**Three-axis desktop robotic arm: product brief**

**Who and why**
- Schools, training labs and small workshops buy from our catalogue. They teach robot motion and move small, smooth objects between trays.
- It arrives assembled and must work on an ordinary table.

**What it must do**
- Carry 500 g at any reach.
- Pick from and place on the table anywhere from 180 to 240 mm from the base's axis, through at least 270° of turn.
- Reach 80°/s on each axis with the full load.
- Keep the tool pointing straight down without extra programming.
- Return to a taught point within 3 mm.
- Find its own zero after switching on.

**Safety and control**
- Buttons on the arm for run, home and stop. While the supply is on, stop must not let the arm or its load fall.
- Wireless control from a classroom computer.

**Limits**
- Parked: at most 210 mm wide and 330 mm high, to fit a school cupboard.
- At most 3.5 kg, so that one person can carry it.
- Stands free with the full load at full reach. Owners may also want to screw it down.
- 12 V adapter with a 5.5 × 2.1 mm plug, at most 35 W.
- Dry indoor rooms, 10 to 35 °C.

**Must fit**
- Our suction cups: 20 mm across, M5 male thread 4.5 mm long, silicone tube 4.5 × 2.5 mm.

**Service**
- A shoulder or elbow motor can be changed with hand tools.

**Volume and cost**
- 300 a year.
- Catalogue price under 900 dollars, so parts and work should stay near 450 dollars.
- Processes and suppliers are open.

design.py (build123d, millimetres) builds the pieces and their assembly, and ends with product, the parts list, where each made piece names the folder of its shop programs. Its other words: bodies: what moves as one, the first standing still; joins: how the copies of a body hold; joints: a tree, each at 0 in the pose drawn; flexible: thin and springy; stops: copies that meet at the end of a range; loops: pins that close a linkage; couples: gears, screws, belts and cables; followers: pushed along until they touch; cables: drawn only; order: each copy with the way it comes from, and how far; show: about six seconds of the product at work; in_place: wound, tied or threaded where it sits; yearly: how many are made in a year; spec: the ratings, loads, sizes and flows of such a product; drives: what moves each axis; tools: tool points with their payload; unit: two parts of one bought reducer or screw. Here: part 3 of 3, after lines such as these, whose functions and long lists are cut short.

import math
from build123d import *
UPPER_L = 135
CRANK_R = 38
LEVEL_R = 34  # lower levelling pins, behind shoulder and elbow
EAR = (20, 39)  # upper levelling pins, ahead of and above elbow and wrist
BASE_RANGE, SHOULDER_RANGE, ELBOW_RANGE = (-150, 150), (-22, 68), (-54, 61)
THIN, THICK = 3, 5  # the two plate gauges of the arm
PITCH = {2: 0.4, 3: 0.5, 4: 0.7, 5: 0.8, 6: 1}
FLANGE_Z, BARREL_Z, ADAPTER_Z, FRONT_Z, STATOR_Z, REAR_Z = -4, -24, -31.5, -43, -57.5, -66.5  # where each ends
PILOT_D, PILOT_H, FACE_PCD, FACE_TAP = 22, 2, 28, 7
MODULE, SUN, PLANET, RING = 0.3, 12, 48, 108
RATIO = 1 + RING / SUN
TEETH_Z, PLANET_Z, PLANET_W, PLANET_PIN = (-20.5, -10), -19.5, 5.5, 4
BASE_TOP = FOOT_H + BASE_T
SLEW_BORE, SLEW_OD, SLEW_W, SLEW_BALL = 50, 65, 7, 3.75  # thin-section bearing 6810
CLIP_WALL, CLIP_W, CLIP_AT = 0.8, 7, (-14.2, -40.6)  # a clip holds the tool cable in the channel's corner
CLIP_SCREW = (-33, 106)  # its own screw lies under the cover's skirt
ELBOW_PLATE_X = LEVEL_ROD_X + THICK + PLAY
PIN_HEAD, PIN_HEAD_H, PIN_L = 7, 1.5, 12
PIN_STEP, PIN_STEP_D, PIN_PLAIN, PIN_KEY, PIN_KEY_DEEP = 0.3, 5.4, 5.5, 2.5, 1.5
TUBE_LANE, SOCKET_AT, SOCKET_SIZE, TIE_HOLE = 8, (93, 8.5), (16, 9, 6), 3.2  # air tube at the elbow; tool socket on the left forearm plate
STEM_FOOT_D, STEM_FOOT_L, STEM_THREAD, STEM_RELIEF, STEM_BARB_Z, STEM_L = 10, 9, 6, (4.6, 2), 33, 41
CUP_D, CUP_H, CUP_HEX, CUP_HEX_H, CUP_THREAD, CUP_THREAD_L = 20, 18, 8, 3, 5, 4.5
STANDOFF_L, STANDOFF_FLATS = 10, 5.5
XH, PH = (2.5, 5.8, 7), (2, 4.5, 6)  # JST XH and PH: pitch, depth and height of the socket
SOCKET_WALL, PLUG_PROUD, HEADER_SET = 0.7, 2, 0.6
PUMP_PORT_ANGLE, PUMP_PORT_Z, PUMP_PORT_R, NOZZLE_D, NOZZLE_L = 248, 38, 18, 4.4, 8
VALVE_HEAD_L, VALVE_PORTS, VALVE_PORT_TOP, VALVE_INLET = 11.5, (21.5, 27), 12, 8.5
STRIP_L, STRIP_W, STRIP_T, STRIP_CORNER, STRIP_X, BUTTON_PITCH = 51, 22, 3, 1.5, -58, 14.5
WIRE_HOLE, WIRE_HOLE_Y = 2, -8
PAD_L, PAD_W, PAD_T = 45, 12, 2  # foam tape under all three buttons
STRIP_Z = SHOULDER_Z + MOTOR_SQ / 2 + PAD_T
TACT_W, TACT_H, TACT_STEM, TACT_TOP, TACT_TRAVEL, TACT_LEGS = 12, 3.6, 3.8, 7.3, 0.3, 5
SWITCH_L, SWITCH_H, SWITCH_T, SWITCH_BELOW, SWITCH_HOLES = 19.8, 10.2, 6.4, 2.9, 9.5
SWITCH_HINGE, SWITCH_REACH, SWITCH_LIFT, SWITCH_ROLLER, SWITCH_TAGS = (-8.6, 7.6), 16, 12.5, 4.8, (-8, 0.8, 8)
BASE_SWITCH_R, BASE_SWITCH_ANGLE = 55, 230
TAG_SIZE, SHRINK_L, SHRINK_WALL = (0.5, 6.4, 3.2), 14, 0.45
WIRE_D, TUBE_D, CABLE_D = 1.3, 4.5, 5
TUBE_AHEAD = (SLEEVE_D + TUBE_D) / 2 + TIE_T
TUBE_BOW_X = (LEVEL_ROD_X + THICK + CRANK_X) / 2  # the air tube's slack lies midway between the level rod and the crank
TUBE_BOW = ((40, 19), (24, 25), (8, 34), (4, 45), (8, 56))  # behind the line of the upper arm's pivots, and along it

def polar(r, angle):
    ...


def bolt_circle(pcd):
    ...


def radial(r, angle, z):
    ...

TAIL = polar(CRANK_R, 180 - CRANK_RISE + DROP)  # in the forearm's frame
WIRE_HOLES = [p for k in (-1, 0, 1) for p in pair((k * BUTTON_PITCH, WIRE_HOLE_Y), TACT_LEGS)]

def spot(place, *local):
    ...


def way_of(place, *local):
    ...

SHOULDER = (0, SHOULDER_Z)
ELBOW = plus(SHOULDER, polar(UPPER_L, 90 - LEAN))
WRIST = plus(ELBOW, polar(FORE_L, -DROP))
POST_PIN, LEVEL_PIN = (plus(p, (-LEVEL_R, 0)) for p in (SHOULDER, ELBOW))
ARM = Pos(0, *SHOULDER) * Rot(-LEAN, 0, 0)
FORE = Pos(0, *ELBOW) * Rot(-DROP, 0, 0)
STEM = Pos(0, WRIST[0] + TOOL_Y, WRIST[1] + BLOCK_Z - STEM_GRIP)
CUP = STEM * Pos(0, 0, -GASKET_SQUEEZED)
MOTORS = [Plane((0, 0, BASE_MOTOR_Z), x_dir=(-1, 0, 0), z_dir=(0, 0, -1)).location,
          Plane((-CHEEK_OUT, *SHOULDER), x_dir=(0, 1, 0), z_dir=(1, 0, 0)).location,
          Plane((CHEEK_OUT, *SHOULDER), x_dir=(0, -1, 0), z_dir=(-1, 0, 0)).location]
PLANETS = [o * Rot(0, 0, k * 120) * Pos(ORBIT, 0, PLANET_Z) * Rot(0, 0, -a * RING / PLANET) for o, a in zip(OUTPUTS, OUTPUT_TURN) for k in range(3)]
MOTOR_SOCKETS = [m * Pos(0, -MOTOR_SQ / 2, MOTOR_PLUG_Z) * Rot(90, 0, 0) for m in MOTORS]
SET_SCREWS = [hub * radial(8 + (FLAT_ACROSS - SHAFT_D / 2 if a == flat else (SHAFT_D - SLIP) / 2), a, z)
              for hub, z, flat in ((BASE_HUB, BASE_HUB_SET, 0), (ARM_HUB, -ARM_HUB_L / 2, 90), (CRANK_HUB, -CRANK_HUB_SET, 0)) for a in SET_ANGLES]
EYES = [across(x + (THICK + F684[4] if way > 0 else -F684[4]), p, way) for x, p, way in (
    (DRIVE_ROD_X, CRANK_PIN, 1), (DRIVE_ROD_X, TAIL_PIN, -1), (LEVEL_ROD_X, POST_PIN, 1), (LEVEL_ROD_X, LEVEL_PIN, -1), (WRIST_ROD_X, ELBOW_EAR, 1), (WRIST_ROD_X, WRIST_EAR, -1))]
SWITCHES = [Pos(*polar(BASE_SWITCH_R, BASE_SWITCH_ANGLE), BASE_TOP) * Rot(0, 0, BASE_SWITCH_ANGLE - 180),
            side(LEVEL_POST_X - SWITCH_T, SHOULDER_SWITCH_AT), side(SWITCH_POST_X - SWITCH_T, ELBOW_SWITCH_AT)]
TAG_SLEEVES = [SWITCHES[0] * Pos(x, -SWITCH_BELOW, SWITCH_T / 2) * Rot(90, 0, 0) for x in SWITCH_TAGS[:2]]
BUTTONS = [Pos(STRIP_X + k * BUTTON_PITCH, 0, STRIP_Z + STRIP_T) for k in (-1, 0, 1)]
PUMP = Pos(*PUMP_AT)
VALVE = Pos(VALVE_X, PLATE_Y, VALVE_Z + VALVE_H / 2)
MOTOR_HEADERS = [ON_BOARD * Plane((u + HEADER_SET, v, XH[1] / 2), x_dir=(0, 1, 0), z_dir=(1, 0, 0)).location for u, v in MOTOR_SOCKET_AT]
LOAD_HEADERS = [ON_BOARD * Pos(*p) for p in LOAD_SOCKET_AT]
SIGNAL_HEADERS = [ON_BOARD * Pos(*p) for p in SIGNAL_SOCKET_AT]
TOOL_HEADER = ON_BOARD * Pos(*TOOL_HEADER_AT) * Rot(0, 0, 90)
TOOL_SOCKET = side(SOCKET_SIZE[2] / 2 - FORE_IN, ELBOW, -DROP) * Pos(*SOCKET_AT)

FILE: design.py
# ================================================================ Wires and tubes
def run(d, finish, *stations):
    """A cable through stations (body, point, direction); where no direction is given it follows its neighbours."""
    points = [Vector(s[1]) for s in stations]
    way = lambda k: Vector(stations[k][2]) if len(stations[k]) > 2 else (points[k] - points[k - 1]).normalized() + (points[k + 1] - points[k]).normalized()
    return {"d": d, "finish": finish, "through": [[s[0], [round(c, 2) for c in points[k]], [round(c, 3) for c in way(k).normalized()]] for k, s in enumerate(stations)]}


def leaving(place, series, ways, k, body="turret"):
    """Where wire k leaves a plug."""
    return (body, spot(place, (k - (ways - 1) / 2) * series[0], 0, series[2] + PLUG_PROUD - 0.5), way_of(place, 0, 0, 1))


def entering(place, series, ways, k):
    return (*leaving(place, series, ways, k)[:2], way_of(place, 0, 0, -1))


def abreast(k, count, *stations):
    """Wire k of a flat bundle through (point, the way in which the wires lie side by side)."""
    return [("turret", Vector(p) + Vector(spread).normalized() * WIRE_D * (k - (count - 1) / 2)) for p, spread in stations]


def tag(switch, k, body="turret"):
    return (body, spot(SWITCHES[switch], SWITCH_TAGS[k], -SWITCH_BELOW - TAG_SIZE[1], SWITCH_T / 2), way_of(SWITCHES[switch], 0, 1, 0))


def in_arm(x, back, along):
    return ("upper arm", spot(ARM, x, -back, along))


def in_forearm(x, along, above):
    return ("forearm", spot(FORE, x, along, above))


def on_turret(*points):
    return [("turret", p) for p in points]


BROWN, RED, ORANGE, YELLOW, GREEN, BLUE, GREY, WHITE, BLACK = (f"{c} plastic" for c in (
    "#7a5a3c", "#d8302c", "#f07a22", "#e6d84a", "#1f9a84", "#2f5fb8", "#a39aa0", "#f2f2f2", "#1c1c1c"))
SILICONE = "#dcdccf silicone"
X, Y, Z = (1, 0, 0), (0, 1, 0), (0, 0, 1)
BACK_X, BACK_Y, BACK_Z = (-1, 0, 0), (0, -1, 0), (0, 0, -1)
MOTOR_WAYS = [  # base, shoulder, elbow: colours, and the way from the motor to the board
    ((RED, BROWN, BLACK, WHITE), [((0.5, -32, 84), BACK_X), ((2, -27, 76), (-1, 0, -0.6)), ((12, -24.5, 74.5), BACK_Z), ((26, -31, 70), BACK_Z), ((40, -45, 66), (-0.5, 0, -1)),
                                  ((46.5, -62, 62), (0, -0.6, -1)), ((43, -71, 54), (0.6, 0, -1))]),
    ((BROWN, RED, ORANGE, YELLOW), [((-80, 0, 83), (0.5, 1, 0.7)), ((-61.5, 5, 74), (0, 0.4, 1)), ((-31, 28, 57), Z), ((0, 33, 52), Z), ((31, 28, 52), Z), ((39, -10, 61), Z), ((40, -42, 73), Z),
                                    ((46, -60, 72), Z), ((44, -71, 68), (-0.4, 0, 1))]),
    ((YELLOW, GREEN, BLUE, GREY), [((82, -4, 79), (-1, -0.6, 0.5)), ((70, -9, 68), (-0.6, -0.2, 1)), ((57, -13, 62), (-0.2, 0, 1)), ((45, -26, 67), Z), ((43, -46, 79), Z), ((47.5, -60, 77), Z),
                                   ((44.5, -71, 74.5), (0.3, 0, 1))])]
COIL_PINS = (0, 2, 3, 5)  # of the motor's six: one coil on the first and third, the other on the fourth and sixth
MOTOR_LEADS = [run(WIRE_D, colour, leaving(MOTOR_SOCKETS[m], PH, 6, COIL_PINS[k]), *abreast(k, 4, *way), entering(MOTOR_HEADERS[m], XH, 4, 3 - k if m == 0 else k))
               for m, (colours, way) in enumerate(MOTOR_WAYS) for k, colour in enumerate(colours)]
BUTTON_LEADS = []
for k, colour in enumerate((BROWN, RED, ORANGE, YELLOW, GREEN, BLUE)):
    leg = (STRIP_X + WIRE_HOLES[k][0], WIRE_HOLE_Y, STRIP_Z + STRIP_T + 1.1)
    drawn_in = lambda share: leg[0] + share * (-66 + WIRE_D * (k - 2.5) - leg[0])
    BUTTON_LEADS.append(run(WIRE_D, colour, ("turret", leg, BACK_Z), ("turret", (*leg[:2], STRIP_Z + 1.5), BACK_Z), ("turret", (leg[0], -11.5, STRIP_Z - PAD_T / 2), BACK_Y),
                            *on_turret((leg[0], -19.5, 140), (drawn_in(0.35), -27, 129), (drawn_in(0.85), -38, 112)),
                            *abreast(k, 6, ((-66, -52, 99), X), ((-64, -68, 86), (0.8, 0, -0.6)), ((-55, -89, 78.5), (0, 0.3, -1)), ((-40, -104, 74.5), (0, 0.5, -1)), ((-27, -106, 73), (0, 0.3, -1)),
                                     ((-16, -100, 75), (-0.6, 0.3, -0.7)), ((-12, -89, 78.5), BACK_X)), entering(SIGNAL_HEADERS[1], XH, 6, 5 - k)))
SWITCH_LOOP = (((-10, -88, 86), (1, 0, 0.3)), ((-4, -92.5, 85.5), (0.3, 0.3, 1)), ((2, -89, 93), (-1, 0, 0.3)), ((2.5, -75, 101), BACK_X), ((0, -59, 103.5), BACK_X),
               ((-5.5, -50, 98), BACK_X), ((-5.5, -48, 82), BACK_X))

SWITCH_LEADS = [run(WIRE_D, colour, leaving(SIGNAL_HEADERS[0], XH, 6, k + 2), *abreast(k, 4, *SWITCH_LOOP), *on_turret(*way), tag(*end)) for k, (colour, way, end) in enumerate((
    (BROWN, [(-3, -50, 73), (0.5, -52, 72.5)], (2, 0)), (RED, [(-4, -45.5, 71), (0.5, -43.5, 70.5)], (2, 1)),
    (ORANGE, [(-7, -42, 67), (-14, -37, 66), (-19.2, -35.5, 76)], (1, 1)), (YELLOW, [(-8, -45, 70), (-14, -43, 68), (-19.2, -44.3, 77)], (1, 0))))]
# The base switch's leads cross the base axis. A bight beside the right cheek pays out as the turret turns home
BASE_BIGHT = (((38, -73, 35.5), Z), ((37.5, -56, 34), BACK_X), ((34, -30, 42), BACK_X), ((34, 0, 49), BACK_X), ((34, 12, 42), BACK_X), ((34, 0, 34.5), BACK_X), ((33, -30, 31.5), BACK_X),
              ((30, -56, 28), BACK_X), ((23, -71, 30), Z))
BASE_LOOP = (((-26, -86.5, 86.5), Z), ((-40, -88, 84), Z), ((-46.5, -96, 80.5), Z), ((-41, -105, 78.5), Y), ((-31, -104, 78), Z), ((-19, -94, 80), Z), ((-7, -86.5, 87.5), Z), ((4, -79, 92), Z),
             ((21, -72, 93), Y), ((40, -68, 87), Y), ((49, -71, 75), BACK_X), ((46.5, -76, 58), BACK_X), ((42, -80, 42), Z), *BASE_BIGHT, ((11, -71, 27), Z))
BASE_LEADS = [run(WIRE_D, colour, leaving(SIGNAL_HEADERS[0], XH, 6, k), *abreast(k, 2, *BASE_LOOP), ("base", (-9, -65 + 2 * k, 20.5)),
                  ("base", spot(TAG_SLEEVES[k], 0, 0, SHRINK_L), way_of(TAG_SLEEVES[k], 0, 0, -1)), tag(0, k, "base"))
              for k, colour in enumerate((WHITE, BLACK))]
VALVE_LEADS = [run(WIRE_D, colour, leaving(LOAD_HEADERS[0], XH, 2, k), *on_turret((-16 + k, -86, 39 - 2 * k), (1, -86, 32.5 - 3.5 * k), (18, -80, 34 - 2 * k), (30 + k, -70, 39), (32 + 2 * k, -64, 54),
                   (27 + 2 * k, -62 - 2 * k, 80)), ("turret", spot(VALVE, 15.5, -3 - 1.5 * k, -4.3 + 1.6 * k), (-0.3, 0, 1))) for k, colour in enumerate((BLACK, RED))]
PUMP_LEADS = [run(WIRE_D, colour, leaving(LOAD_HEADERS[1], XH, 2, k), *on_turret((-9.5 + 2 * k, -84.5, 38.5 + k), (-3, -84, 34 + 2 * k), (4 - k, -75, 35 + 1.5 * k), (-3, -64, 34 + 2 * k), (-36, -63, 34 + 2 * k),
                  (-50 + 6 * k, -55, 32 + 3 * k), (-50 + 15 * k, -37, 32.5)), ("turret", spot(PUMP, 17 * k - 8.5, 0, -3), Z)) for k, colour in enumerate((BLACK, RED))]
JACKET_END, JACKET_WAY = (34, -87, 48.5), (0.8, 0.5, 0.2)
TOOL_CORES = [run(WIRE_D, colour, leaving(TOOL_HEADER, PH, 3, k), *abreast(k, 3, ((21, -84.5, 49), Z), ((27, -88, 47), Z)), (*abreast(k, 3, (JACKET_END, Z))[0], JACKET_WAY))
              for k, colour in enumerate((BLACK, BROWN, BLUE))]
# A bow in the channel below the clip is the cable's slack for the shoulder, and an arch over the forearm its slack for the elbow
TOOL_CABLE = run(CABLE_D, "#c4c4c0 plastic", ("turret", JACKET_END, JACKET_WAY), *on_turret((45, -76, 55.5), (52, -68, 75), (52, -65, 93), (43, -73, 107), (29, -79, 117), (14, -77, 122),
                 (1, -66, 125), (-8.5, -52, 128.5)), in_arm(-14, 39.5, 19), in_arm(CLIP_AT[0], 18, 36), in_arm(CLIP_AT[0], 9, 54), in_arm(CLIP_AT[0], 24, 74),
                 *[(*in_arm(CLIP_AT[0], -CLIP_AT[1], z), way_of(ARM, 0, 0, 1)) for z in (CLIP_SCREW[1] - CLIP_W / 2, 118)], in_arm(-13, 40, 139), ("forearm", (-8.3, -10, 270)),
                 in_forearm(-8.2, 5, 19), (*in_forearm(-8.2, 38, 34), way_of(FORE, 0, 1, 0)),
                 ("forearm", spot(TOOL_SOCKET, -SOCKET_SIZE[0] / 2, 0, 0), way_of(TOOL_SOCKET, 1, 0, 0)))
# The air tube is 226 mm long from the valve to its tie: at full lean it needs 220, over the crank and on bends of three diameters.
# A bow in the channel is its slack for the shoulder, and an arch beyond the tie its slack for the elbow
# It crosses between the rods and is tied in front of the elbow shaft, out of the sweep of the forearm's tail, and not led round the drive rod
CUP_TUBE = run(TUBE_D, SILICONE, ("turret", spot(VALVE, VALVE_PORTS[0], 0, VALVE_PORT_TOP), Z), *on_turret((22, -58, 120), (12, -55, 127), (2, -48, 132.5)),
               *[in_arm(TUBE_BOW_X, *p) for p in TUBE_BOW], in_arm(-1.5, 30, 70), in_arm(0.5, 34, 80), in_arm(2.5, 30, 92), in_arm(3.5, 6, 107), in_arm(5, -3, 118),
               (*in_arm(TUBE_LANE, -TUBE_AHEAD, UPPER_L), way_of(ARM, 0, 0, 1)), in_forearm(TUBE_LANE, 6, 23), (*in_forearm(TUBE_LANE, 27, 36), way_of(FORE, 0, 1, 0)),
               in_forearm(TUBE_LANE, 46, 27), in_forearm(TUBE_LANE, 68, 12), in_forearm(TUBE_LANE, 90, 8), in_forearm(-1, 125, 24), ("carrier", spot(STEM, 0, -15, STEM_L + 15), Y), ("carrier", spot(STEM, 0, 0, STEM_L), BACK_Z))
PUMP_PORT = PUMP * radial(PUMP_PORT_R, PUMP_PORT_ANGLE, PUMP_PORT_Z)
PUMP_TUBE = run(TUBE_D, SILICONE, ("turret", spot(PUMP_PORT, 0, 0, 0), way_of(PUMP_PORT, 0, 0, 1)), *on_turret((-47, -60, 84), (-34, -64, 93), (-18, -60, 96.5)), ("turret", spot(VALVE, -VALVE_INLET, 0, 0), X))


# ================================================================ Product
def copies(name, *numbers):
    """Copies by number; a pair (first, last) stands for all between."""
    return [f"{name}-{k}" for n in numbers for k in (range(n[0], n[1] + 1) if isinstance(n, tuple) else (n,))]


def one(*names, k=1):
    return [f"{name}-{k}" for name in names]


def put(what, way, travel=30):
    return {"put": [what] if isinstance(what, str) else what, "from": list(way), "travel": travel}


def group(name, first, *steps):
    return {"group": name, "steps": [{"put": [first] if isinstance(first, str) else first}, *steps]}


def tapped(d, points, top, depth):
    return [{"male": False, "d": d, "pitch": PITCH[d], "from": [x, y, top], "to": [x, y, top - depth]} for x, y in points]


def made(name, material="aluminium 6061-T6", finish="black anodised", **more):
    return {name: {"folder": name.lower().replace(" ", "_"), "material": material, "finish": finish, **more}}


def unit(bought, *parts):
    return {name: {"bought": bought, "material": material, "finish": finish, "grams": grams, **(more[0] if more else {})} for name, material, finish, grams, *more in parts}


def hinge(name, on, moves, at, axis=X, **more):
    return {"name": name, "type": "hinge", "on": on, "moves": moves, "at": list(at), "axis": list(axis), **more}


CASE = ("Gearbox flange", "Gearbox ring", "Gearbox adapter", "Gearbox screws", "Gearbox bearings", "Motor front cap", "Motor stator", "Motor winding", "Motor rear cap",
        "Motor bearings", "Motor tie screws", "Motor board", "Motor socket")
geared_motor = lambda k: one(*CASE, "Output shaft", "Motor rotor", k=k) + copies("Planet", (3 * k - 2, 3 * k))
eye = lambda k: one("Eye bearing outer", "Eye bearing inner", k=k)
pinned = lambda k: one("Eye bearing inner", "Link pin", "Pin spacer", k=k)
hinge_bearing = lambda k: one("Hinge bearing outer", "Hinge bearing inner", k=k)
switch = lambda k: one("Switch case", "Switch lever", "Switch tags", k=k)
rod_group = lambda name, link, right, left: group(name, link, put(eye(right), X), put(eye(left), BACK_X), put(f"Pin spacer-{right}", BACK_X), put(f"Pin spacer-{left}", X))
set_screw = lambda k: put(f"Hub set screw-{k}", way_of(SET_SCREWS[k - 1], 0, 0, 1))
AXES = (("base", "base", Z, -1), ("shoulder", "upper arm", BACK_X, 1), ("elbow", "crank", X, 1))  # joint, the output shaft's body, axis, sense
COLOURS = ("Red", "Yellow", "Green")
SOLDERED = copies("Driver socket", (1, 6)) + copies("Motor header", (1, 3)) + copies("Load header", 1, 2) + copies("Signal header", 1, 2) + one("Tool header", "Power jack")
PUMP_PARTS, VALVE_PARTS = one("Pump motor", "Pump body", "Pump diaphragm", "Pump head", "Pump clips"), one("Valve frame", "Valve core", "Valve coil", "Valve head")
WIFI_PARTS, SLEW_PARTS = one("Wifi board", "Wifi shield", "Wifi aerial"), one("Slew outer ring", "Slew balls", "Slew inner ring")
BLACK_PAINT, WHITE_NYLON, BRIGHT = "#1f1f1f paint", "#f0efe6 plastic", "ground steel"
GEARED_MOTOR = "NEMA 17 stepper motor with planetary gearbox 10:1, 4.83 V 0.84 A, 0.27 N m at the motor"
BRIGHT_SCREWS = ("Board screw", "Plate screw", "Foot screw", "Switch screw")
M4_THROUGH = lambda points, t: {"threads": tapped(4, points, t, t)}

product = {
    "name": "Three-axis desktop robotic arm",
    "yearly": 300,
    "pieces": {
        **made("Base plate"), **made("Base ring"), **made("Base hub"), **made("Clamp ring"), **made("Turntable"), **made("Home tab"), **made("Cheek"),
        **made("Level post", "mild steel S235", "blackened steel", **M4_THROUGH([POST_PIN], THICK)), **made("Switch post", "mild steel S235", "blackened steel"), **made("Pump saddle"),
        **made("Upper arm", "aluminium 5052-H32"), **made("Cover"), **made("Elbow cap"), **made("Arm hub"), **made("Crank hub"),
        **made("Crank", **M4_THROUGH([(CRANK_R, 0)], THICK)), **made("Arm rod"), **made("Wrist rod"), **made("Elbow plate", **M4_THROUGH([EAR, (-LEVEL_R, 0)], THICK)),
        **made("Forearm left"), **made("Forearm right", **M4_THROUGH([TAIL], THIN)), **made("Forearm spacer"), **made("Carrier plate", **M4_THROUGH([EAR], THIN)), **made("Carrier stay"), **made("Tool block"),
        **made("Base flexure", "stainless spring steel 301", "stainless steel"),
        **made("Elbow shaft", "stainless steel 303", "stainless steel"), **made("Wrist shaft", "stainless steel 303", "stainless steel"),
        **made("Link pin", "stainless steel 303", "blackened steel", threads=[{"male": True, "d": 4, "pitch": PITCH[4], "from": [0, 0, -PIN_PLAIN], "to": [0, 0, -PIN_L]}]),
        **{k: v for name in ("Outer sleeve", "Left sleeve", "Middle sleeve", "Wrist sleeve", "Pin spacer") for k, v in made(name, "stainless steel 303", "stainless steel").items()},
        **made("Cup stem", "brass C360", "brass"),
        **made("Board plate", "mild steel S235", "#0c0c0c paint"), **made("Button strip", "acrylic", "clear"), **made("Controller", "FR4", "#1c4f86 plastic"),
        **unit(GEARED_MOTOR,
               ("Gearbox flange", "aluminium", "aluminium", 23, {"threads": tapped(3, bolt_circle(FACE_PCD), 0, FACE_TAP)}), ("Gearbox ring", "steel", BLACK_PAINT, 72),
               ("Gearbox adapter", "aluminium", BLACK_PAINT, 36), ("Gearbox screws", "steel", "zinc steel", 2), ("Gearbox bearings", "bearing steel", BRIGHT, 8),
               ("Output shaft", "steel", BRIGHT, 27), ("Planet", "steel", BRIGHT, 6), ("Motor rotor", "steel", BRIGHT, 44), ("Motor front cap", "aluminium", BLACK_PAINT, 32),
               ("Motor stator", "laminated steel", "#292929 paint", 95), ("Motor winding", "copper", "copper", 27), ("Motor rear cap", "aluminium", BLACK_PAINT, 26),
               ("Motor bearings", "bearing steel", BRIGHT, 9), ("Motor tie screws", "steel", "zinc steel", 7), ("Motor board", "FR4", "#1f8a5a plastic", 0.15), ("Motor socket", "PA6", WHITE_NYLON, 0.5)),
        **unit("thin section bearing 50 x 65 x 7, radial, 6.1 kN", ("Slew outer ring", "bearing steel", BRIGHT, 23.6), ("Slew inner ring", "bearing steel", BRIGHT, 20.7),
               ("Slew balls", "bearing steel", BRIGHT, 6.9)),
        **unit("flanged ball bearing F6701ZZ 12 x 18 x 4", ("Arm bearing outer", "bearing steel", BRIGHT, 2.3), ("Arm bearing inner", "bearing steel", BRIGHT, 1.2)),
        **unit("flanged ball bearing F684ZZ 4 x 9 x 4", ("Eye bearing outer", "bearing steel", BRIGHT, 0.8), ("Eye bearing inner", "bearing steel", BRIGHT, 0.3)),
        **unit("flanged ball bearing MF106 6 x 10 x 2.5", ("Hinge bearing outer", "bearing steel", BRIGHT, 0.4), ("Hinge bearing inner", "bearing steel", BRIGHT, 0.25)),
        **unit("flanged ball bearing MF106 6 x 10 x 2.5", ("Floating bearing outer", "bearing steel", BRIGHT, 0.4), ("Floating bearing inner", "bearing steel", BRIGHT, 0.25)),
        **unit("rubber bush 12 x 6.8 x 4, 80 Shore A", ("Stop buffer", "rubber", "black rubber", 0.35)),
        **unit("heat-shrink sleeve 3.2, adhesive-lined, cut to 14", ("Tag sleeve", "TPE", "black plastic", 0.05)),
        **unit("chip resistor 4k7, size 2010", ("Stop resistor", "ceramic", "black plastic", 0.03)),
        **unit("rubber foot 18 x 10 with steel washer, screw hole M3", ("Foot", "rubber", "black rubber", 2.6)),
        **unit("bellows suction cup 20 mm, 1.5 folds, silicone, M5 male, 11 N",
               ("Cup fitting", "brass", "nickel", 2.2, {"threads": [{"male": True, "d": CUP_THREAD, "pitch": PITCH[CUP_THREAD], "from": [0, 0, 0], "to": [0, 0, CUP_THREAD_L]}]}),
               ("Cup", "silicone", SILICONE, 1.2, {"flexible": True})),
        **unit("flat sealing washer for M5 fittings, 8 x 5 x 0.5, nitrile", ("Cup gasket", "rubber", "black rubber", 0.02)),
        **unit("diaphragm vacuum pump 370, 5 V 0.35 A, -47 kPa", ("Pump motor", "steel", "#d5d7d6 paint", 45), ("Pump body", "ABS", "#e8e6d6 plastic", 7),
               ("Pump diaphragm", "rubber", "black rubber", 2), ("Pump head", "ABS", "#e6e1c6 plastic", 4), ("Pump clips", "steel", "stainless steel", 0.04)),
        **unit("miniature solenoid air valve 3/2, 5 V 0.22 A", ("Valve frame", "steel", "zinc steel", 6), ("Valve core", "brass", "brass", 2), ("Valve coil", "copper", "#2436a8 plastic", 6),
               ("Valve head", "acetal (POM)", WHITE_NYLON, 1.5)),
        **unit("subminiature microswitch with lever, roller, 20 x 10, 5 A, solder", ("Switch case", "PBT", "#23252c plastic", 1.3), ("Switch lever", "stainless steel 301", "stainless steel", 0.25),
               ("Switch tags", "brass", "silver", 0.28)),
        **unit("tactile switch 12 x 12 x 7.3, square head, 2.6 N", ("Button body", "PA6", "black plastic", 0.85), ("Button stem", "acetal (POM)", "#f0a028 plastic", 0.12)),
        **{f"{name} cap": {"bought": f"square cap for 12 mm tactile switch, {name.lower()}", "material": "ABS", "finish": f"{shade} plastic", "grams": 0.3}
           for name, shade in zip(COLOURS, ("#f0402e", "#ead81e", "#16a870"))},
        **unit("double-sided foam tape, 12 x 2, cut to 45", ("Button pad", "foam", "black rubber", 0.2)),
        **unit("clear label cover for a square switch cap", ("Button lens", "PC", "clear", 0.3)),
        **unit("A4988 stepper driver module, 8 to 35 V, 1 A rms a phase without heat sink, 2 A peak", ("Driver board", "FR4", "#1f7a62 plastic", 0.9), ("Driver chip", "PBT", "#2c2c2c plastic", 0.4), ("Driver pins", "brass", "tin", 0.5)),
        **unit("yellow socket strip for a driver module, 8 ways at 2.54 mm", ("Driver socket", "PBT", "#e8d630 plastic", 0.6)),
        **unit("ESP-12F Wi-Fi module, 3.3 V", ("Wifi board", "FR4", "#1e1e1e plastic", 0.6), ("Wifi shield", "nickel silver", "nickel", 0.9), ("Wifi aerial", "copper", "gold", 0.02)),
        **unit("DC-005 power jack 5.5 x 2.1, 12 V 5 A", ("Power jack", "PBT", "black plastic", 1.5)),
        **{name: {"bought": bought, "material": "PA6", "finish": WHITE_NYLON, "grams": grams} for name, bought, grams in (
            ("Motor plug", "JST PHR-6 plug", 0.3), ("Motor header", "XH-type right-angle header without feet, 4 ways at 2.5 mm", 0.5), ("Motor lead plug", "JST XHP-4 plug", 0.3), ("Load header", "JST B2B-XH-A header", 0.3),
            ("Load plug", "JST XHP-2 plug", 0.2), ("Signal header", "JST B6B-XH-A header", 0.6), ("Signal plug", "JST XHP-6 plug", 0.4), ("Tool header", "JST B3B-PH-K header", 0.2),
            ("Tool plug", "JST PHR-3 plug", 0.1), ("Tool socket", "JST SM 3-way in-line socket", 0.8))},
        **{name: {"bought": bought, "material": "PA6", "finish": WHITE_NYLON, "grams": 0.3, "flexible": True} for name, bought in (
            ("Pump tie", "cable tie 2.5 x 160, nylon"), ("Valve tie", "cable tie 2.5 x 100, nylon"), ("Socket tie", "cable tie 2.5 x 100, nylon"), ("Tube tie", "cable tie 2.5 x 60, nylon, two linked"),
            ("Bundle tie", "cable tie 2.5 x 60, nylon"))},
        **unit("nylon cable clip for 5 mm cable, P shape, hole M3", ("Cable clip", "PA6", "black plastic", 0.25)),
        **unit("hexagon standoff M3 x 10, female-female, 5.5 across flats, brass", ("Standoff", "brass", "brass", 1.76, {"threads": tapped(3, [(0, 0)], 0, -STANDOFF_L / 2) + tapped(3, [(0, 0)], STANDOFF_L, STANDOFF_L / 2)})),
        **{name: {"bought": size, **({"finish": "stainless steel"} if name in BRIGHT_SCREWS else {})} for size, names in {
            "ISO7380 M3x6": ("Foot screw",), "ISO7380 M3x10": ("Saddle screw",), "ISO7380 M3x8": ("Base hub screw", "Tab screw", "Block screw", "Standoff screw"), "ISO7380 M4x8": ("Forearm screw",),
            "ISO7380 M4x12": ("Ring screw", "Cheek screw"), "ISO10642 M3x6": ("Cover screw",), "ISO10642 M3x8": ("Clamp screw", "Arm hub screw", "Clip screw"), "ISO10642 M3x10": ("Gearbox mount screw",),
            "ISO10642 M3x12": ("Post screw", "Crank screw"), "ISO10642 M4x16": ("Cap screw",), "ISO4762 M3x6": ("Board screw",), "ISO4762 M3x10": ("Plate screw",),
            "ISO7045 M2x10": ("Switch screw",), "ISO4026 M4x8": ("Hub set screw",), "ISO4035 M3": ("Clip nut",), "ISO4035 M4": ("Pin nut",), "ISO4035 M6": ("Stem nut",),
            "ISO4762 M4x6": ("Stop screw",), "ISO2338 4x16": ("Home pin",), "ISO2338 3x8": ("Cheek dowel",), "ISO2338 2x10": ("Switch dowel",)}.items() for name in names},
    },
    "bodies": {
        "base": one("Base plate"),
        "turret": one("Turntable", "Slew inner ring", "Clamp ring", "Home tab", "Home pin", "Level post", "Switch post", "Button strip", "Button pad", "Pump tie", "Pump saddle", "Board plate", "Valve tie",
                      "Controller", "Tool plug", "Stop buffer", "Switch dowel", "Stop resistor") + PUMP_PARTS + VALVE_PARTS + WIFI_PARTS + SOLDERED + pinned(3)
        + [c for name in (*CASE, "Motor plug", "Motor lead plug", "Button body", "Driver board", "Driver chip", "Driver pins", "Bundle tie") for c in copies(name, (1, 3))]
        + [c for name in ("Clamp screw", "Cheek screw", "Cheek dowel", "Post screw", "Plate screw", "Standoff", "Standoff screw", "Board screw") for c in copies(name, (1, 4))]
        + [c for name in ("Tab screw", "Saddle screw", "Stop screw", "Cheek", "Load plug", "Signal plug") for c in copies(name, 1, 2)]
        + copies("Gearbox mount screw", (1, 12)) + copies("Switch case", 2, 3) + copies("Switch tags", 2, 3) + copies("Switch screw", (3, 5)),
        "upper arm": one("Upper arm", "Arm hub", "Arm bearing outer", "Cover", "Elbow shaft", "Left sleeve", "Middle sleeve", "Tube tie", "Clip screw", "Cable clip", "Clip nut")
        + ["Output shaft-2"] + copies("Hub set screw", 3, 4)
        + [c for name in ("Arm hub screw", "Cover screw", "Hinge bearing inner") for c in copies(name, (1, 4))]
        + [c for name in ("Elbow cap", "Cap screw", "Outer sleeve") for c in copies(name, 1, 2)],
        "crank": one("Crank", "Crank hub", "Arm bearing inner") + ["Output shaft-3"] + copies("Crank screw", (1, 4)) + copies("Hub set screw", 5, 6) + pinned(1),
        "drive rod": ["Arm rod-1"] + copies("Eye bearing outer", 1, 2),
        "forearm": one("Forearm left", "Forearm right", "Wrist shaft", "Pin nut", "Tool socket", "Socket tie", "Floating bearing inner") + pinned(2) + copies("Forearm screw", (1, 6)) + ["Hinge bearing inner-5"]
        + [c for name in ("Forearm spacer", "Wrist sleeve", "Hinge bearing outer") for c in copies(name, 1, 2)],
        "level rod": ["Arm rod-2"] + copies("Eye bearing outer", 3, 4),
        "elbow plate": one("Elbow plate") + copies("Hinge bearing outer", 3, 4) + pinned(4) + pinned(5),
        "wrist rod": one("Wrist rod") + copies("Eye bearing outer", 5, 6),
        "carrier": one("Tool block", "Carrier plate", "Carrier stay", "Floating bearing outer", "Cup stem", "Cup gasket", "Cup fitting", "Cup") + ["Pin nut-2", "Hinge bearing outer-5"]
        + copies("Stem nut", 1, 2) + copies("Block screw", (1, 4)) + pinned(6),
        **{f"{axis[0]} rotor": [f"Motor rotor-{k + 1}"] for k, axis in enumerate(AXES)},
        **{f"planet {k}": [f"Planet-{k}"] for k in range(1, 10)},
        **{f"{axis[0]} switch": [f"Switch lever-{k + 1}"] for k, axis in enumerate(AXES)},
        **{f"{name.lower()} button": [f"Button stem-{k + 1}", f"{name} cap-1", f"Button lens-{k + 1}"] for k, name in enumerate(COLOURS)},
    },
    "joins": [
        ["Slew outer ring-1", "Base ring-1", "press"], ["Home pin-1", "Home tab-1", "press"], ["Arm bearing outer-1", "Upper arm-1", "press"],
        *[[f"Eye bearing outer-{k + 1}", link, "press"] for k, link in enumerate(["Arm rod-1"] * 2 + ["Arm rod-2"] * 2 + ["Wrist rod-1"] * 2)],
        *[[f"Hinge bearing outer-{k + 1}", plate, "press"] for k, plate in enumerate(one("Forearm left", "Forearm right", "Elbow plate", "Elbow plate", "Carrier plate"))],
        *[[pin, "Turntable-1", "press"] for pin in copies("Cheek dowel", (1, 4))], ["Switch dowel-1", "Switch post-1", "press"], ["Stop buffer-1", "Stop screw-2", "press"],
        *[[shrink, "Switch tags-1", "glue"] for shrink in copies("Tag sleeve", 1, 2)], ["Stop resistor-1", "Button body-1", "solder"],
        ["Button pad-1", "Motor stator-2", "glue"], ["Button strip-1", "Button pad-1", "glue"], *[[body, "Button strip-1", "glue"] for body in copies("Button body", (1, 3))],
        *[join for k, name in enumerate(COLOURS) for join in ([f"{name} cap-1", f"Button stem-{k + 1}", "press"], [f"Button lens-{k + 1}", f"{name} cap-1", "press"])],
        *[[part, "Controller-1", "solder"] for part in SOLDERED + WIFI_PARTS[:1]],
        *[[f"Driver pins-{k // 2 + 1}", f"Driver socket-{k + 1}", "press"] for k in range(6)],
        *[[f"{a}-{k + 1}", f"{b}-{k + 1}", "press"] for a, b, count in (("Motor plug", "Motor socket", 3), ("Motor lead plug", "Motor header", 3), ("Load plug", "Load header", 2),
                                                                      ("Signal plug", "Signal header", 2), ("Tool plug", "Tool header", 1)) for k in range(count)],
        ["Pump tie-1", "Pump motor-1", "tie"], ["Pump tie-1", "Pump saddle-1", "tie"], ["Valve tie-1", "Valve coil-1", "tie"], ["Valve tie-1", "Board plate-1", "tie"],
        ["Socket tie-1", "Tool socket-1", "tie"], ["Socket tie-1", "Forearm left-1", "tie"], ["Tube tie-1", "Elbow shaft-1", "tie"],
    ],
    "joints": [
        hinge("base", "base", "turret", (0, 0, BASE_TOP + SLEW_W / 2), Z, range=list(BASE_RANGE)),
        hinge("shoulder", "turret", "upper arm", (0, *SHOULDER), BACK_X, range=list(SHOULDER_RANGE)),
        hinge("elbow", "turret", "crank", (0, *SHOULDER), range=list(ELBOW_RANGE), after={"shoulder": 20}),
        hinge("forearm pivot", "upper arm", "forearm", (0, *ELBOW)),
        hinge("elbow plate pivot", "upper arm", "elbow plate", (ELBOW_PLATE_X + THICK / 2, *ELBOW)),
        hinge("wrist", "forearm", "carrier", (0, *WRIST)),
        hinge("drive rod eye", "crank", "drive rod", spot(EYES[0], 0, 0, -2)),
        hinge("level rod eye", "turret", "level rod", spot(EYES[2], 0, 0, -2)),
        hinge("wrist rod eye", "elbow plate", "wrist rod", spot(EYES[4], 0, 0, -2)),
        *[hinge(f"{name} rotor", "turret", f"{name} rotor", spot(MOTORS[k], 0, 0, FRONT_Z), axis) for k, (name, _, axis, _) in enumerate(AXES)],
        *[hinge(f"planet {k + 1}", AXES[k // 3][1], f"planet {k + 1}", spot(p, 0, 0, PLANET_W / 2), AXES[k // 3][2]) for k, p in enumerate(PLANETS)],
        *[hinge(f"{name} switch", "turret" if k else "base", f"{name} switch", spot(SWITCHES[k], *SWITCH_HINGE, SWITCH_T / 2), way_of(SWITCHES[k], 0, 0, -1), range=[0, 10.5])
          for k, (name, *_) in enumerate(AXES)],
        *[{"name": f"{name.lower()} button", "type": "slide", "on": "turret", "moves": f"{name.lower()} button", "at": spot(BUTTONS[k], 0, 0, TACT_H), "axis": BACK_Z, "range": [0, TACT_TRAVEL]}
          for k, name in enumerate(COLOURS)],
    ],
    "stops": [{"joint": joint, "at": at, "between": between} for joint, at, between in (
        *[("base", at, one("Clamp ring", "Base plate")) for at in BASE_RANGE], ("shoulder", SHOULDER_RANGE[0], one("Upper arm", "Stop screw")),
        ("shoulder", SHOULDER_RANGE[1], one("Upper arm", "Stop buffer")), ("elbow", ELBOW_RANGE[1], one("Arm rod", "Switch post")))],
    "loops": [{"between": [link, body], "at": spot(EYES[k], 0, 0, -2), "axis": X} for link, body, k in (("drive rod", "forearm", 1), ("level rod", "elbow plate", 3), ("wrist rod", "carrier", 5))],
    "couples": [
        *[{"follows": f"{name} rotor", "drive": name, "ratio": sense * RATIO, "between": [f"Motor rotor-{k + 1}", f"Output shaft-{k + 1}"], "unit": True} for k, (name, _, _, sense) in enumerate(AXES)],
        *[{"follows": f"planet {k + 1}", "drive": AXES[k // 3][0], "ratio": -AXES[k // 3][3] * RING / PLANET, "between": [f"Planet-{k + 1}", f"Gearbox ring-{k // 3 + 1}"], "unit": True} for k in range(9)],
    ],
    "followers": [{"joint": f"{axis[0]} switch", "between": [f"Switch lever-{k + 1}", cam], "toward": -1} for k, (axis, cam) in enumerate(zip(AXES, one("Home pin", "Upper arm", "Crank")))],
    # Through the parallelograms, weight and 500 g at full reach ask 1.12 N m of the shoulder and 0.85 of the elbow, and a ramp of 0.4 s some 0.1 more.
    # Peak is the holding torque, 0.27 N m x 10 x 0.96. Rated is what is left at full speed: at 133 rpm, 12 V drives 0.94 A peak through a hot winding
    # (7.9 ohm, 9.3 mH, 3.2 V back), which gives 0.19 N m after the motor's own losses, x 10 x 0.9: 1.4 times what the shoulder needs
    "drives": [{"joint": name, "by": [f"Motor stator-{k + 1}", f"Motor rotor-{k + 1}"], "rated": 1.7, "peak": 2.59, "speed": 80} for k, (name, *_) in enumerate(AXES)],
    "tools": [{"on": "Cup-1", "at": spot(CUP, 0, 0, -CUP_HEX_H - CUP_H), "payload_kg": 0.5}],
    # Supply: a 12 V 4 A adapter into the jack J1, through a 4 A fuse; the arm draws 2.9 A at most.
    #   12 V, 2.4 A: drivers A1, A2, A3 (A4988, set to 0.84 A rms a phase) -> J2, J3, J4 -> four leads each to the base, shoulder and elbow motors.
    #     A phase peaks at 1.19 A of the 2 A allowed while the other is at zero: at every microstep a chip loses 71% of what it bears without a heat sink.
    #   5 V, 2 A, from the step-down converter U3: valve (0.22 A) by Q1 and J5, pump (0.35 A) by Q2 and J6, and the tool socket by J9 and the grey cable.
    #   3.3 V, 0.5 A, from the regulator U4: the controller U1, the Wi-Fi module U2, the drivers' logic, and the inputs.
    #   J7 takes two wires from each home switch, J8 two from each button. Red is stop: the comparator U5 watches its loop through the resistor at the button,
    #   so a press, a broken lead or a loose or swapped plug all set the latch U6. The controller ramps down in 0.2 s; after 0.3 s the latch cuts all three drives,
    #   whatever the controller does: U6 switches A1 off, and U7 cuts the step pulses to A2 and A3, whose holding current keeps the arm and its load from falling.
    #   The vacuum stays on. Yellow clears the latch and homes, green runs.
    #   There are no brakes, encoders or fans: without its supply the arm drops, so it is set down before it is unplugged.
    "cables": [*MOTOR_LEADS, *BUTTON_LEADS, *SWITCH_LEADS, *BASE_LEADS, *VALVE_LEADS, *PUMP_LEADS, *TOOL_CORES, TOOL_CABLE, CUP_TUBE, PUMP_TUBE],
    "order": [
        rod_group("drive rod", "Arm rod-1", 1, 2), rod_group("level rod", "Arm rod-2", 3, 4), rod_group("wrist rod", "Wrist rod-1", 5, 6),
        group("stem", "Cup stem-1", put("Stem nut-1", Z), put("Cup gasket-1", BACK_Z), put(one("Cup fitting", "Cup"), BACK_Z)),
        group("carrier", "Carrier plate-1", put(hinge_bearing(5), X), put("Tool block-1", BACK_X), put(copies("Block screw", 3, 4), X), put("@wrist rod", BACK_X), put("Link pin-6", BACK_X),
              put("Pin nut-2", X), put("Wrist shaft-1", BACK_X), put("Carrier stay-1", BACK_X), put(copies("Block screw", 1, 2), BACK_X),
              put(one("Floating bearing outer", "Floating bearing inner"), BACK_X), put("@stem", BACK_Z, 50), put("Stem nut-2", Z),
              put("Wrist sleeve-1", BACK_X), put("Wrist sleeve-2", X)),
        group("elbow plate", "Elbow plate-1", put(hinge_bearing(4), X), put("@level rod", BACK_X), put("Link pin-4", BACK_X)),
        group("forearm left", "Forearm left-1", put(hinge_bearing(1), BACK_X), put("Tool socket-1", X), {"put": ["Socket tie-1"], "in_place": "tied"}),
        group("forearm", "Forearm right-1", put(hinge_bearing(2), X), put(copies("Forearm spacer", 1, 2), BACK_X), put("@drive rod", BACK_X), put("Link pin-2", BACK_X), put("Pin nut-1", X),
              put("@carrier", BACK_X), put(copies("Forearm screw", (4, 6)), X), put("Elbow shaft-1", BACK_X), {"put": ["Tube tie-1"], "in_place": "tied"}, put("@elbow plate", BACK_X),
              put("Middle sleeve-1", BACK_X), put(hinge_bearing(3), BACK_X), put("Link pin-5", X), put("Left sleeve-1", BACK_X), put("@forearm left", BACK_X),
              put(copies("Forearm screw", (1, 3)), BACK_X)),
        group("crank", "Crank hub-1", put("Crank-1", BACK_X), put(copies("Crank screw", (1, 4)), BACK_X)),
        *[group(f"{name} drive", f"Cheek-{k}", put(geared_motor(k + 1), out), put(copies("Gearbox mount screw", (4 * k + 1, 4 * k + 4)), back), put(f"Motor plug-{k + 1}", BACK_Z), *more)
          for name, k, out, back, *more in (("shoulder", 1, BACK_X, X, put(copies("Stop screw", 1, 2), X), put("Stop buffer-1", X)), ("elbow", 2, X, BACK_X))],
        group("arm", "Upper arm-1", put(one("Arm bearing outer", "Arm bearing inner"), X), {"put": ["Arm hub-1"], "path": [[9, 0, 0], [0, 0, -40]]}, put(copies("Arm hub screw", (1, 4)), BACK_X),
              put("Cable clip-1", way_of(ARM, 0, 1, 0), 70), put("Clip screw-1", BACK_X), {"put": ["Clip nut-1"], "path": [[5, 0, 0], list(way_of(ARM, 0, 70, 0))]},
              put("Cover-1", way_of(ARM, 0, -1, 0)), put(copies("Cover screw", 1, 2), X), put(copies("Cover screw", 3, 4), BACK_X),
              {"put": ["@crank"], "path": [[-5, 0, 0], [0, 0, -60]]}, put("@forearm", way_of(ARM, 0, 0, 1), 190), put("Outer sleeve-1", BACK_X), put("Outer sleeve-2", X),
              put("Elbow cap-1", BACK_X), put("Elbow cap-2", X), put("Cap screw-1", BACK_X), put("Cap screw-2", X), put("Link pin-1", X)),
        group("level post", "Level post-1", put(switch(2), BACK_X), put(copies("Switch screw", 3, 4), BACK_X)),
        group("switch post", "Switch post-1", put("Switch dowel-1", BACK_X), put(switch(3), BACK_X), put("Switch screw-5", BACK_X)),
        group("home tab", "Home tab-1", put("Home pin-1", Z)),
        group("turret", "Turntable-1", put(copies("Cheek dowel", 1, 2), BACK_X), put(copies("Cheek dowel", 3, 4), X),
              put(geared_motor(1), Z), put(copies("Gearbox mount screw", (1, 4)), BACK_Z), put("Motor plug-1", BACK_Y), put("@level post", BACK_Y, 40),
              put("@switch post", BACK_Y, 40), put(copies("Post screw", (1, 4)), BACK_Z), put("@home tab", Z), put(copies("Tab screw", 1, 2), Z), put("@shoulder drive", BACK_X),
              put(copies("Cheek screw", 1, 2), BACK_X), put("@arm", X, 110), put("@elbow drive", X), put(copies("Cheek screw", 3, 4), X), *map(set_screw, (3, 4, 5, 6)), put("Link pin-3", X, 40),
              put("Base hub-1", BACK_Z), *map(set_screw, (1, 2))),
        group("slew ring", "Base ring-1", put(SLEW_PARTS, BACK_Z)),
        group("pump", "Pump saddle-1", put(PUMP_PARTS, Z, 60), {"put": ["Pump tie-1"], "in_place": "tied"}),
        group("board plate", "Board plate-1", put(copies("Standoff", (1, 4)), BACK_Y), put(copies("Standoff screw", (1, 4)), Y), put(VALVE_PARTS, Z), {"put": ["Valve tie-1"], "in_place": "tied"}),
        group("controller", "Controller-1", put(WIFI_PARTS, BACK_Y), put(SOLDERED, BACK_Y)),
        group("buttons", "Button strip-1", *[put(one("Button body", "Button stem", k=k), Z) for k in (1, 2, 3)], put("Stop resistor-1", Z),
              put([f"{name} cap-1" for name in COLOURS], Z), put(copies("Button lens", (1, 3)), Z)),
        {"put": ["@turret"]}, put("@slew ring", BACK_Z), put("Clamp ring-1", BACK_Z), put(copies("Clamp screw", (1, 4)), BACK_Z), put("Base plate-1", BACK_Z), put("Base flexure-1", BACK_Z),
        put(copies("Ring screw", (1, 4)) + copies("Base hub screw", (1, 4)), BACK_Z), put(copies("Foot", (1, 4)), BACK_Z), put(copies("Foot screw", (1, 4)), BACK_Z),
        put(switch(1), (*polar(1, BASE_SWITCH_ANGLE), 0)), put(copies("Switch screw", 1, 2), Z), put(copies("Tag sleeve", 1, 2), way_of(TAG_SLEEVES[0], 0, 0, 1), 10),
        put("@pump", BACK_Y, 60), put(copies("Saddle screw", 1, 2), BACK_X), put("@board plate", BACK_Y),
        put(copies("Plate screw", (1, 4)), BACK_Y), put("@controller", BACK_Y), put(copies("Board screw", (1, 4)), BACK_Y),
        *[put(one("Driver board", "Driver chip", "Driver pins", k=k), BACK_Y) for k in (1, 2, 3)], put("Button pad-1", Z), put("@buttons", Z),
        put(copies("Motor lead plug", (1, 3)), X), put(copies("Load plug", 1, 2) + copies("Signal plug", 1, 2) + ["Tool plug-1"], BACK_Y), {"put": copies("Bundle tie", (1, 3)), "in_place": "tied"},
    ],
    "show": [
        {"move": {"green button": TACT_TRAVEL}, "seconds": 0.2},
        {"move": {"green button": 0, "base": -75, "shoulder": 30, "elbow": 0}, "seconds": 1},
        {"move": {"shoulder": 45, "elbow": -42}, "seconds": 0.6},
        {"move": {"shoulder": 5, "elbow": 25}, "seconds": 0.9},
        {"move": {"base": 76}, "seconds": 1.9},
        {"move": {"shoulder": 55, "elbow": -25}, "seconds": 0.8},
        {"move": {"base": 0, "shoulder": 0, "elbow": 0}, "seconds": 1.3},
    ],
    "spec": {"grams": 3100, "volts": 12, "watts": 35, "size": [189, None, 300], "loads": [{"on": "Cup stem-1", "newtons": 4.9, "way": BACK_Z}],
             "flows": [{"of": "air", "bar": -0.47, "in": spot(CUP, 0, 0, -CUP_HEX_H), "out": spot(STEM, 0, 0, STEM_L - 1), "bore": 1.8}]},
}
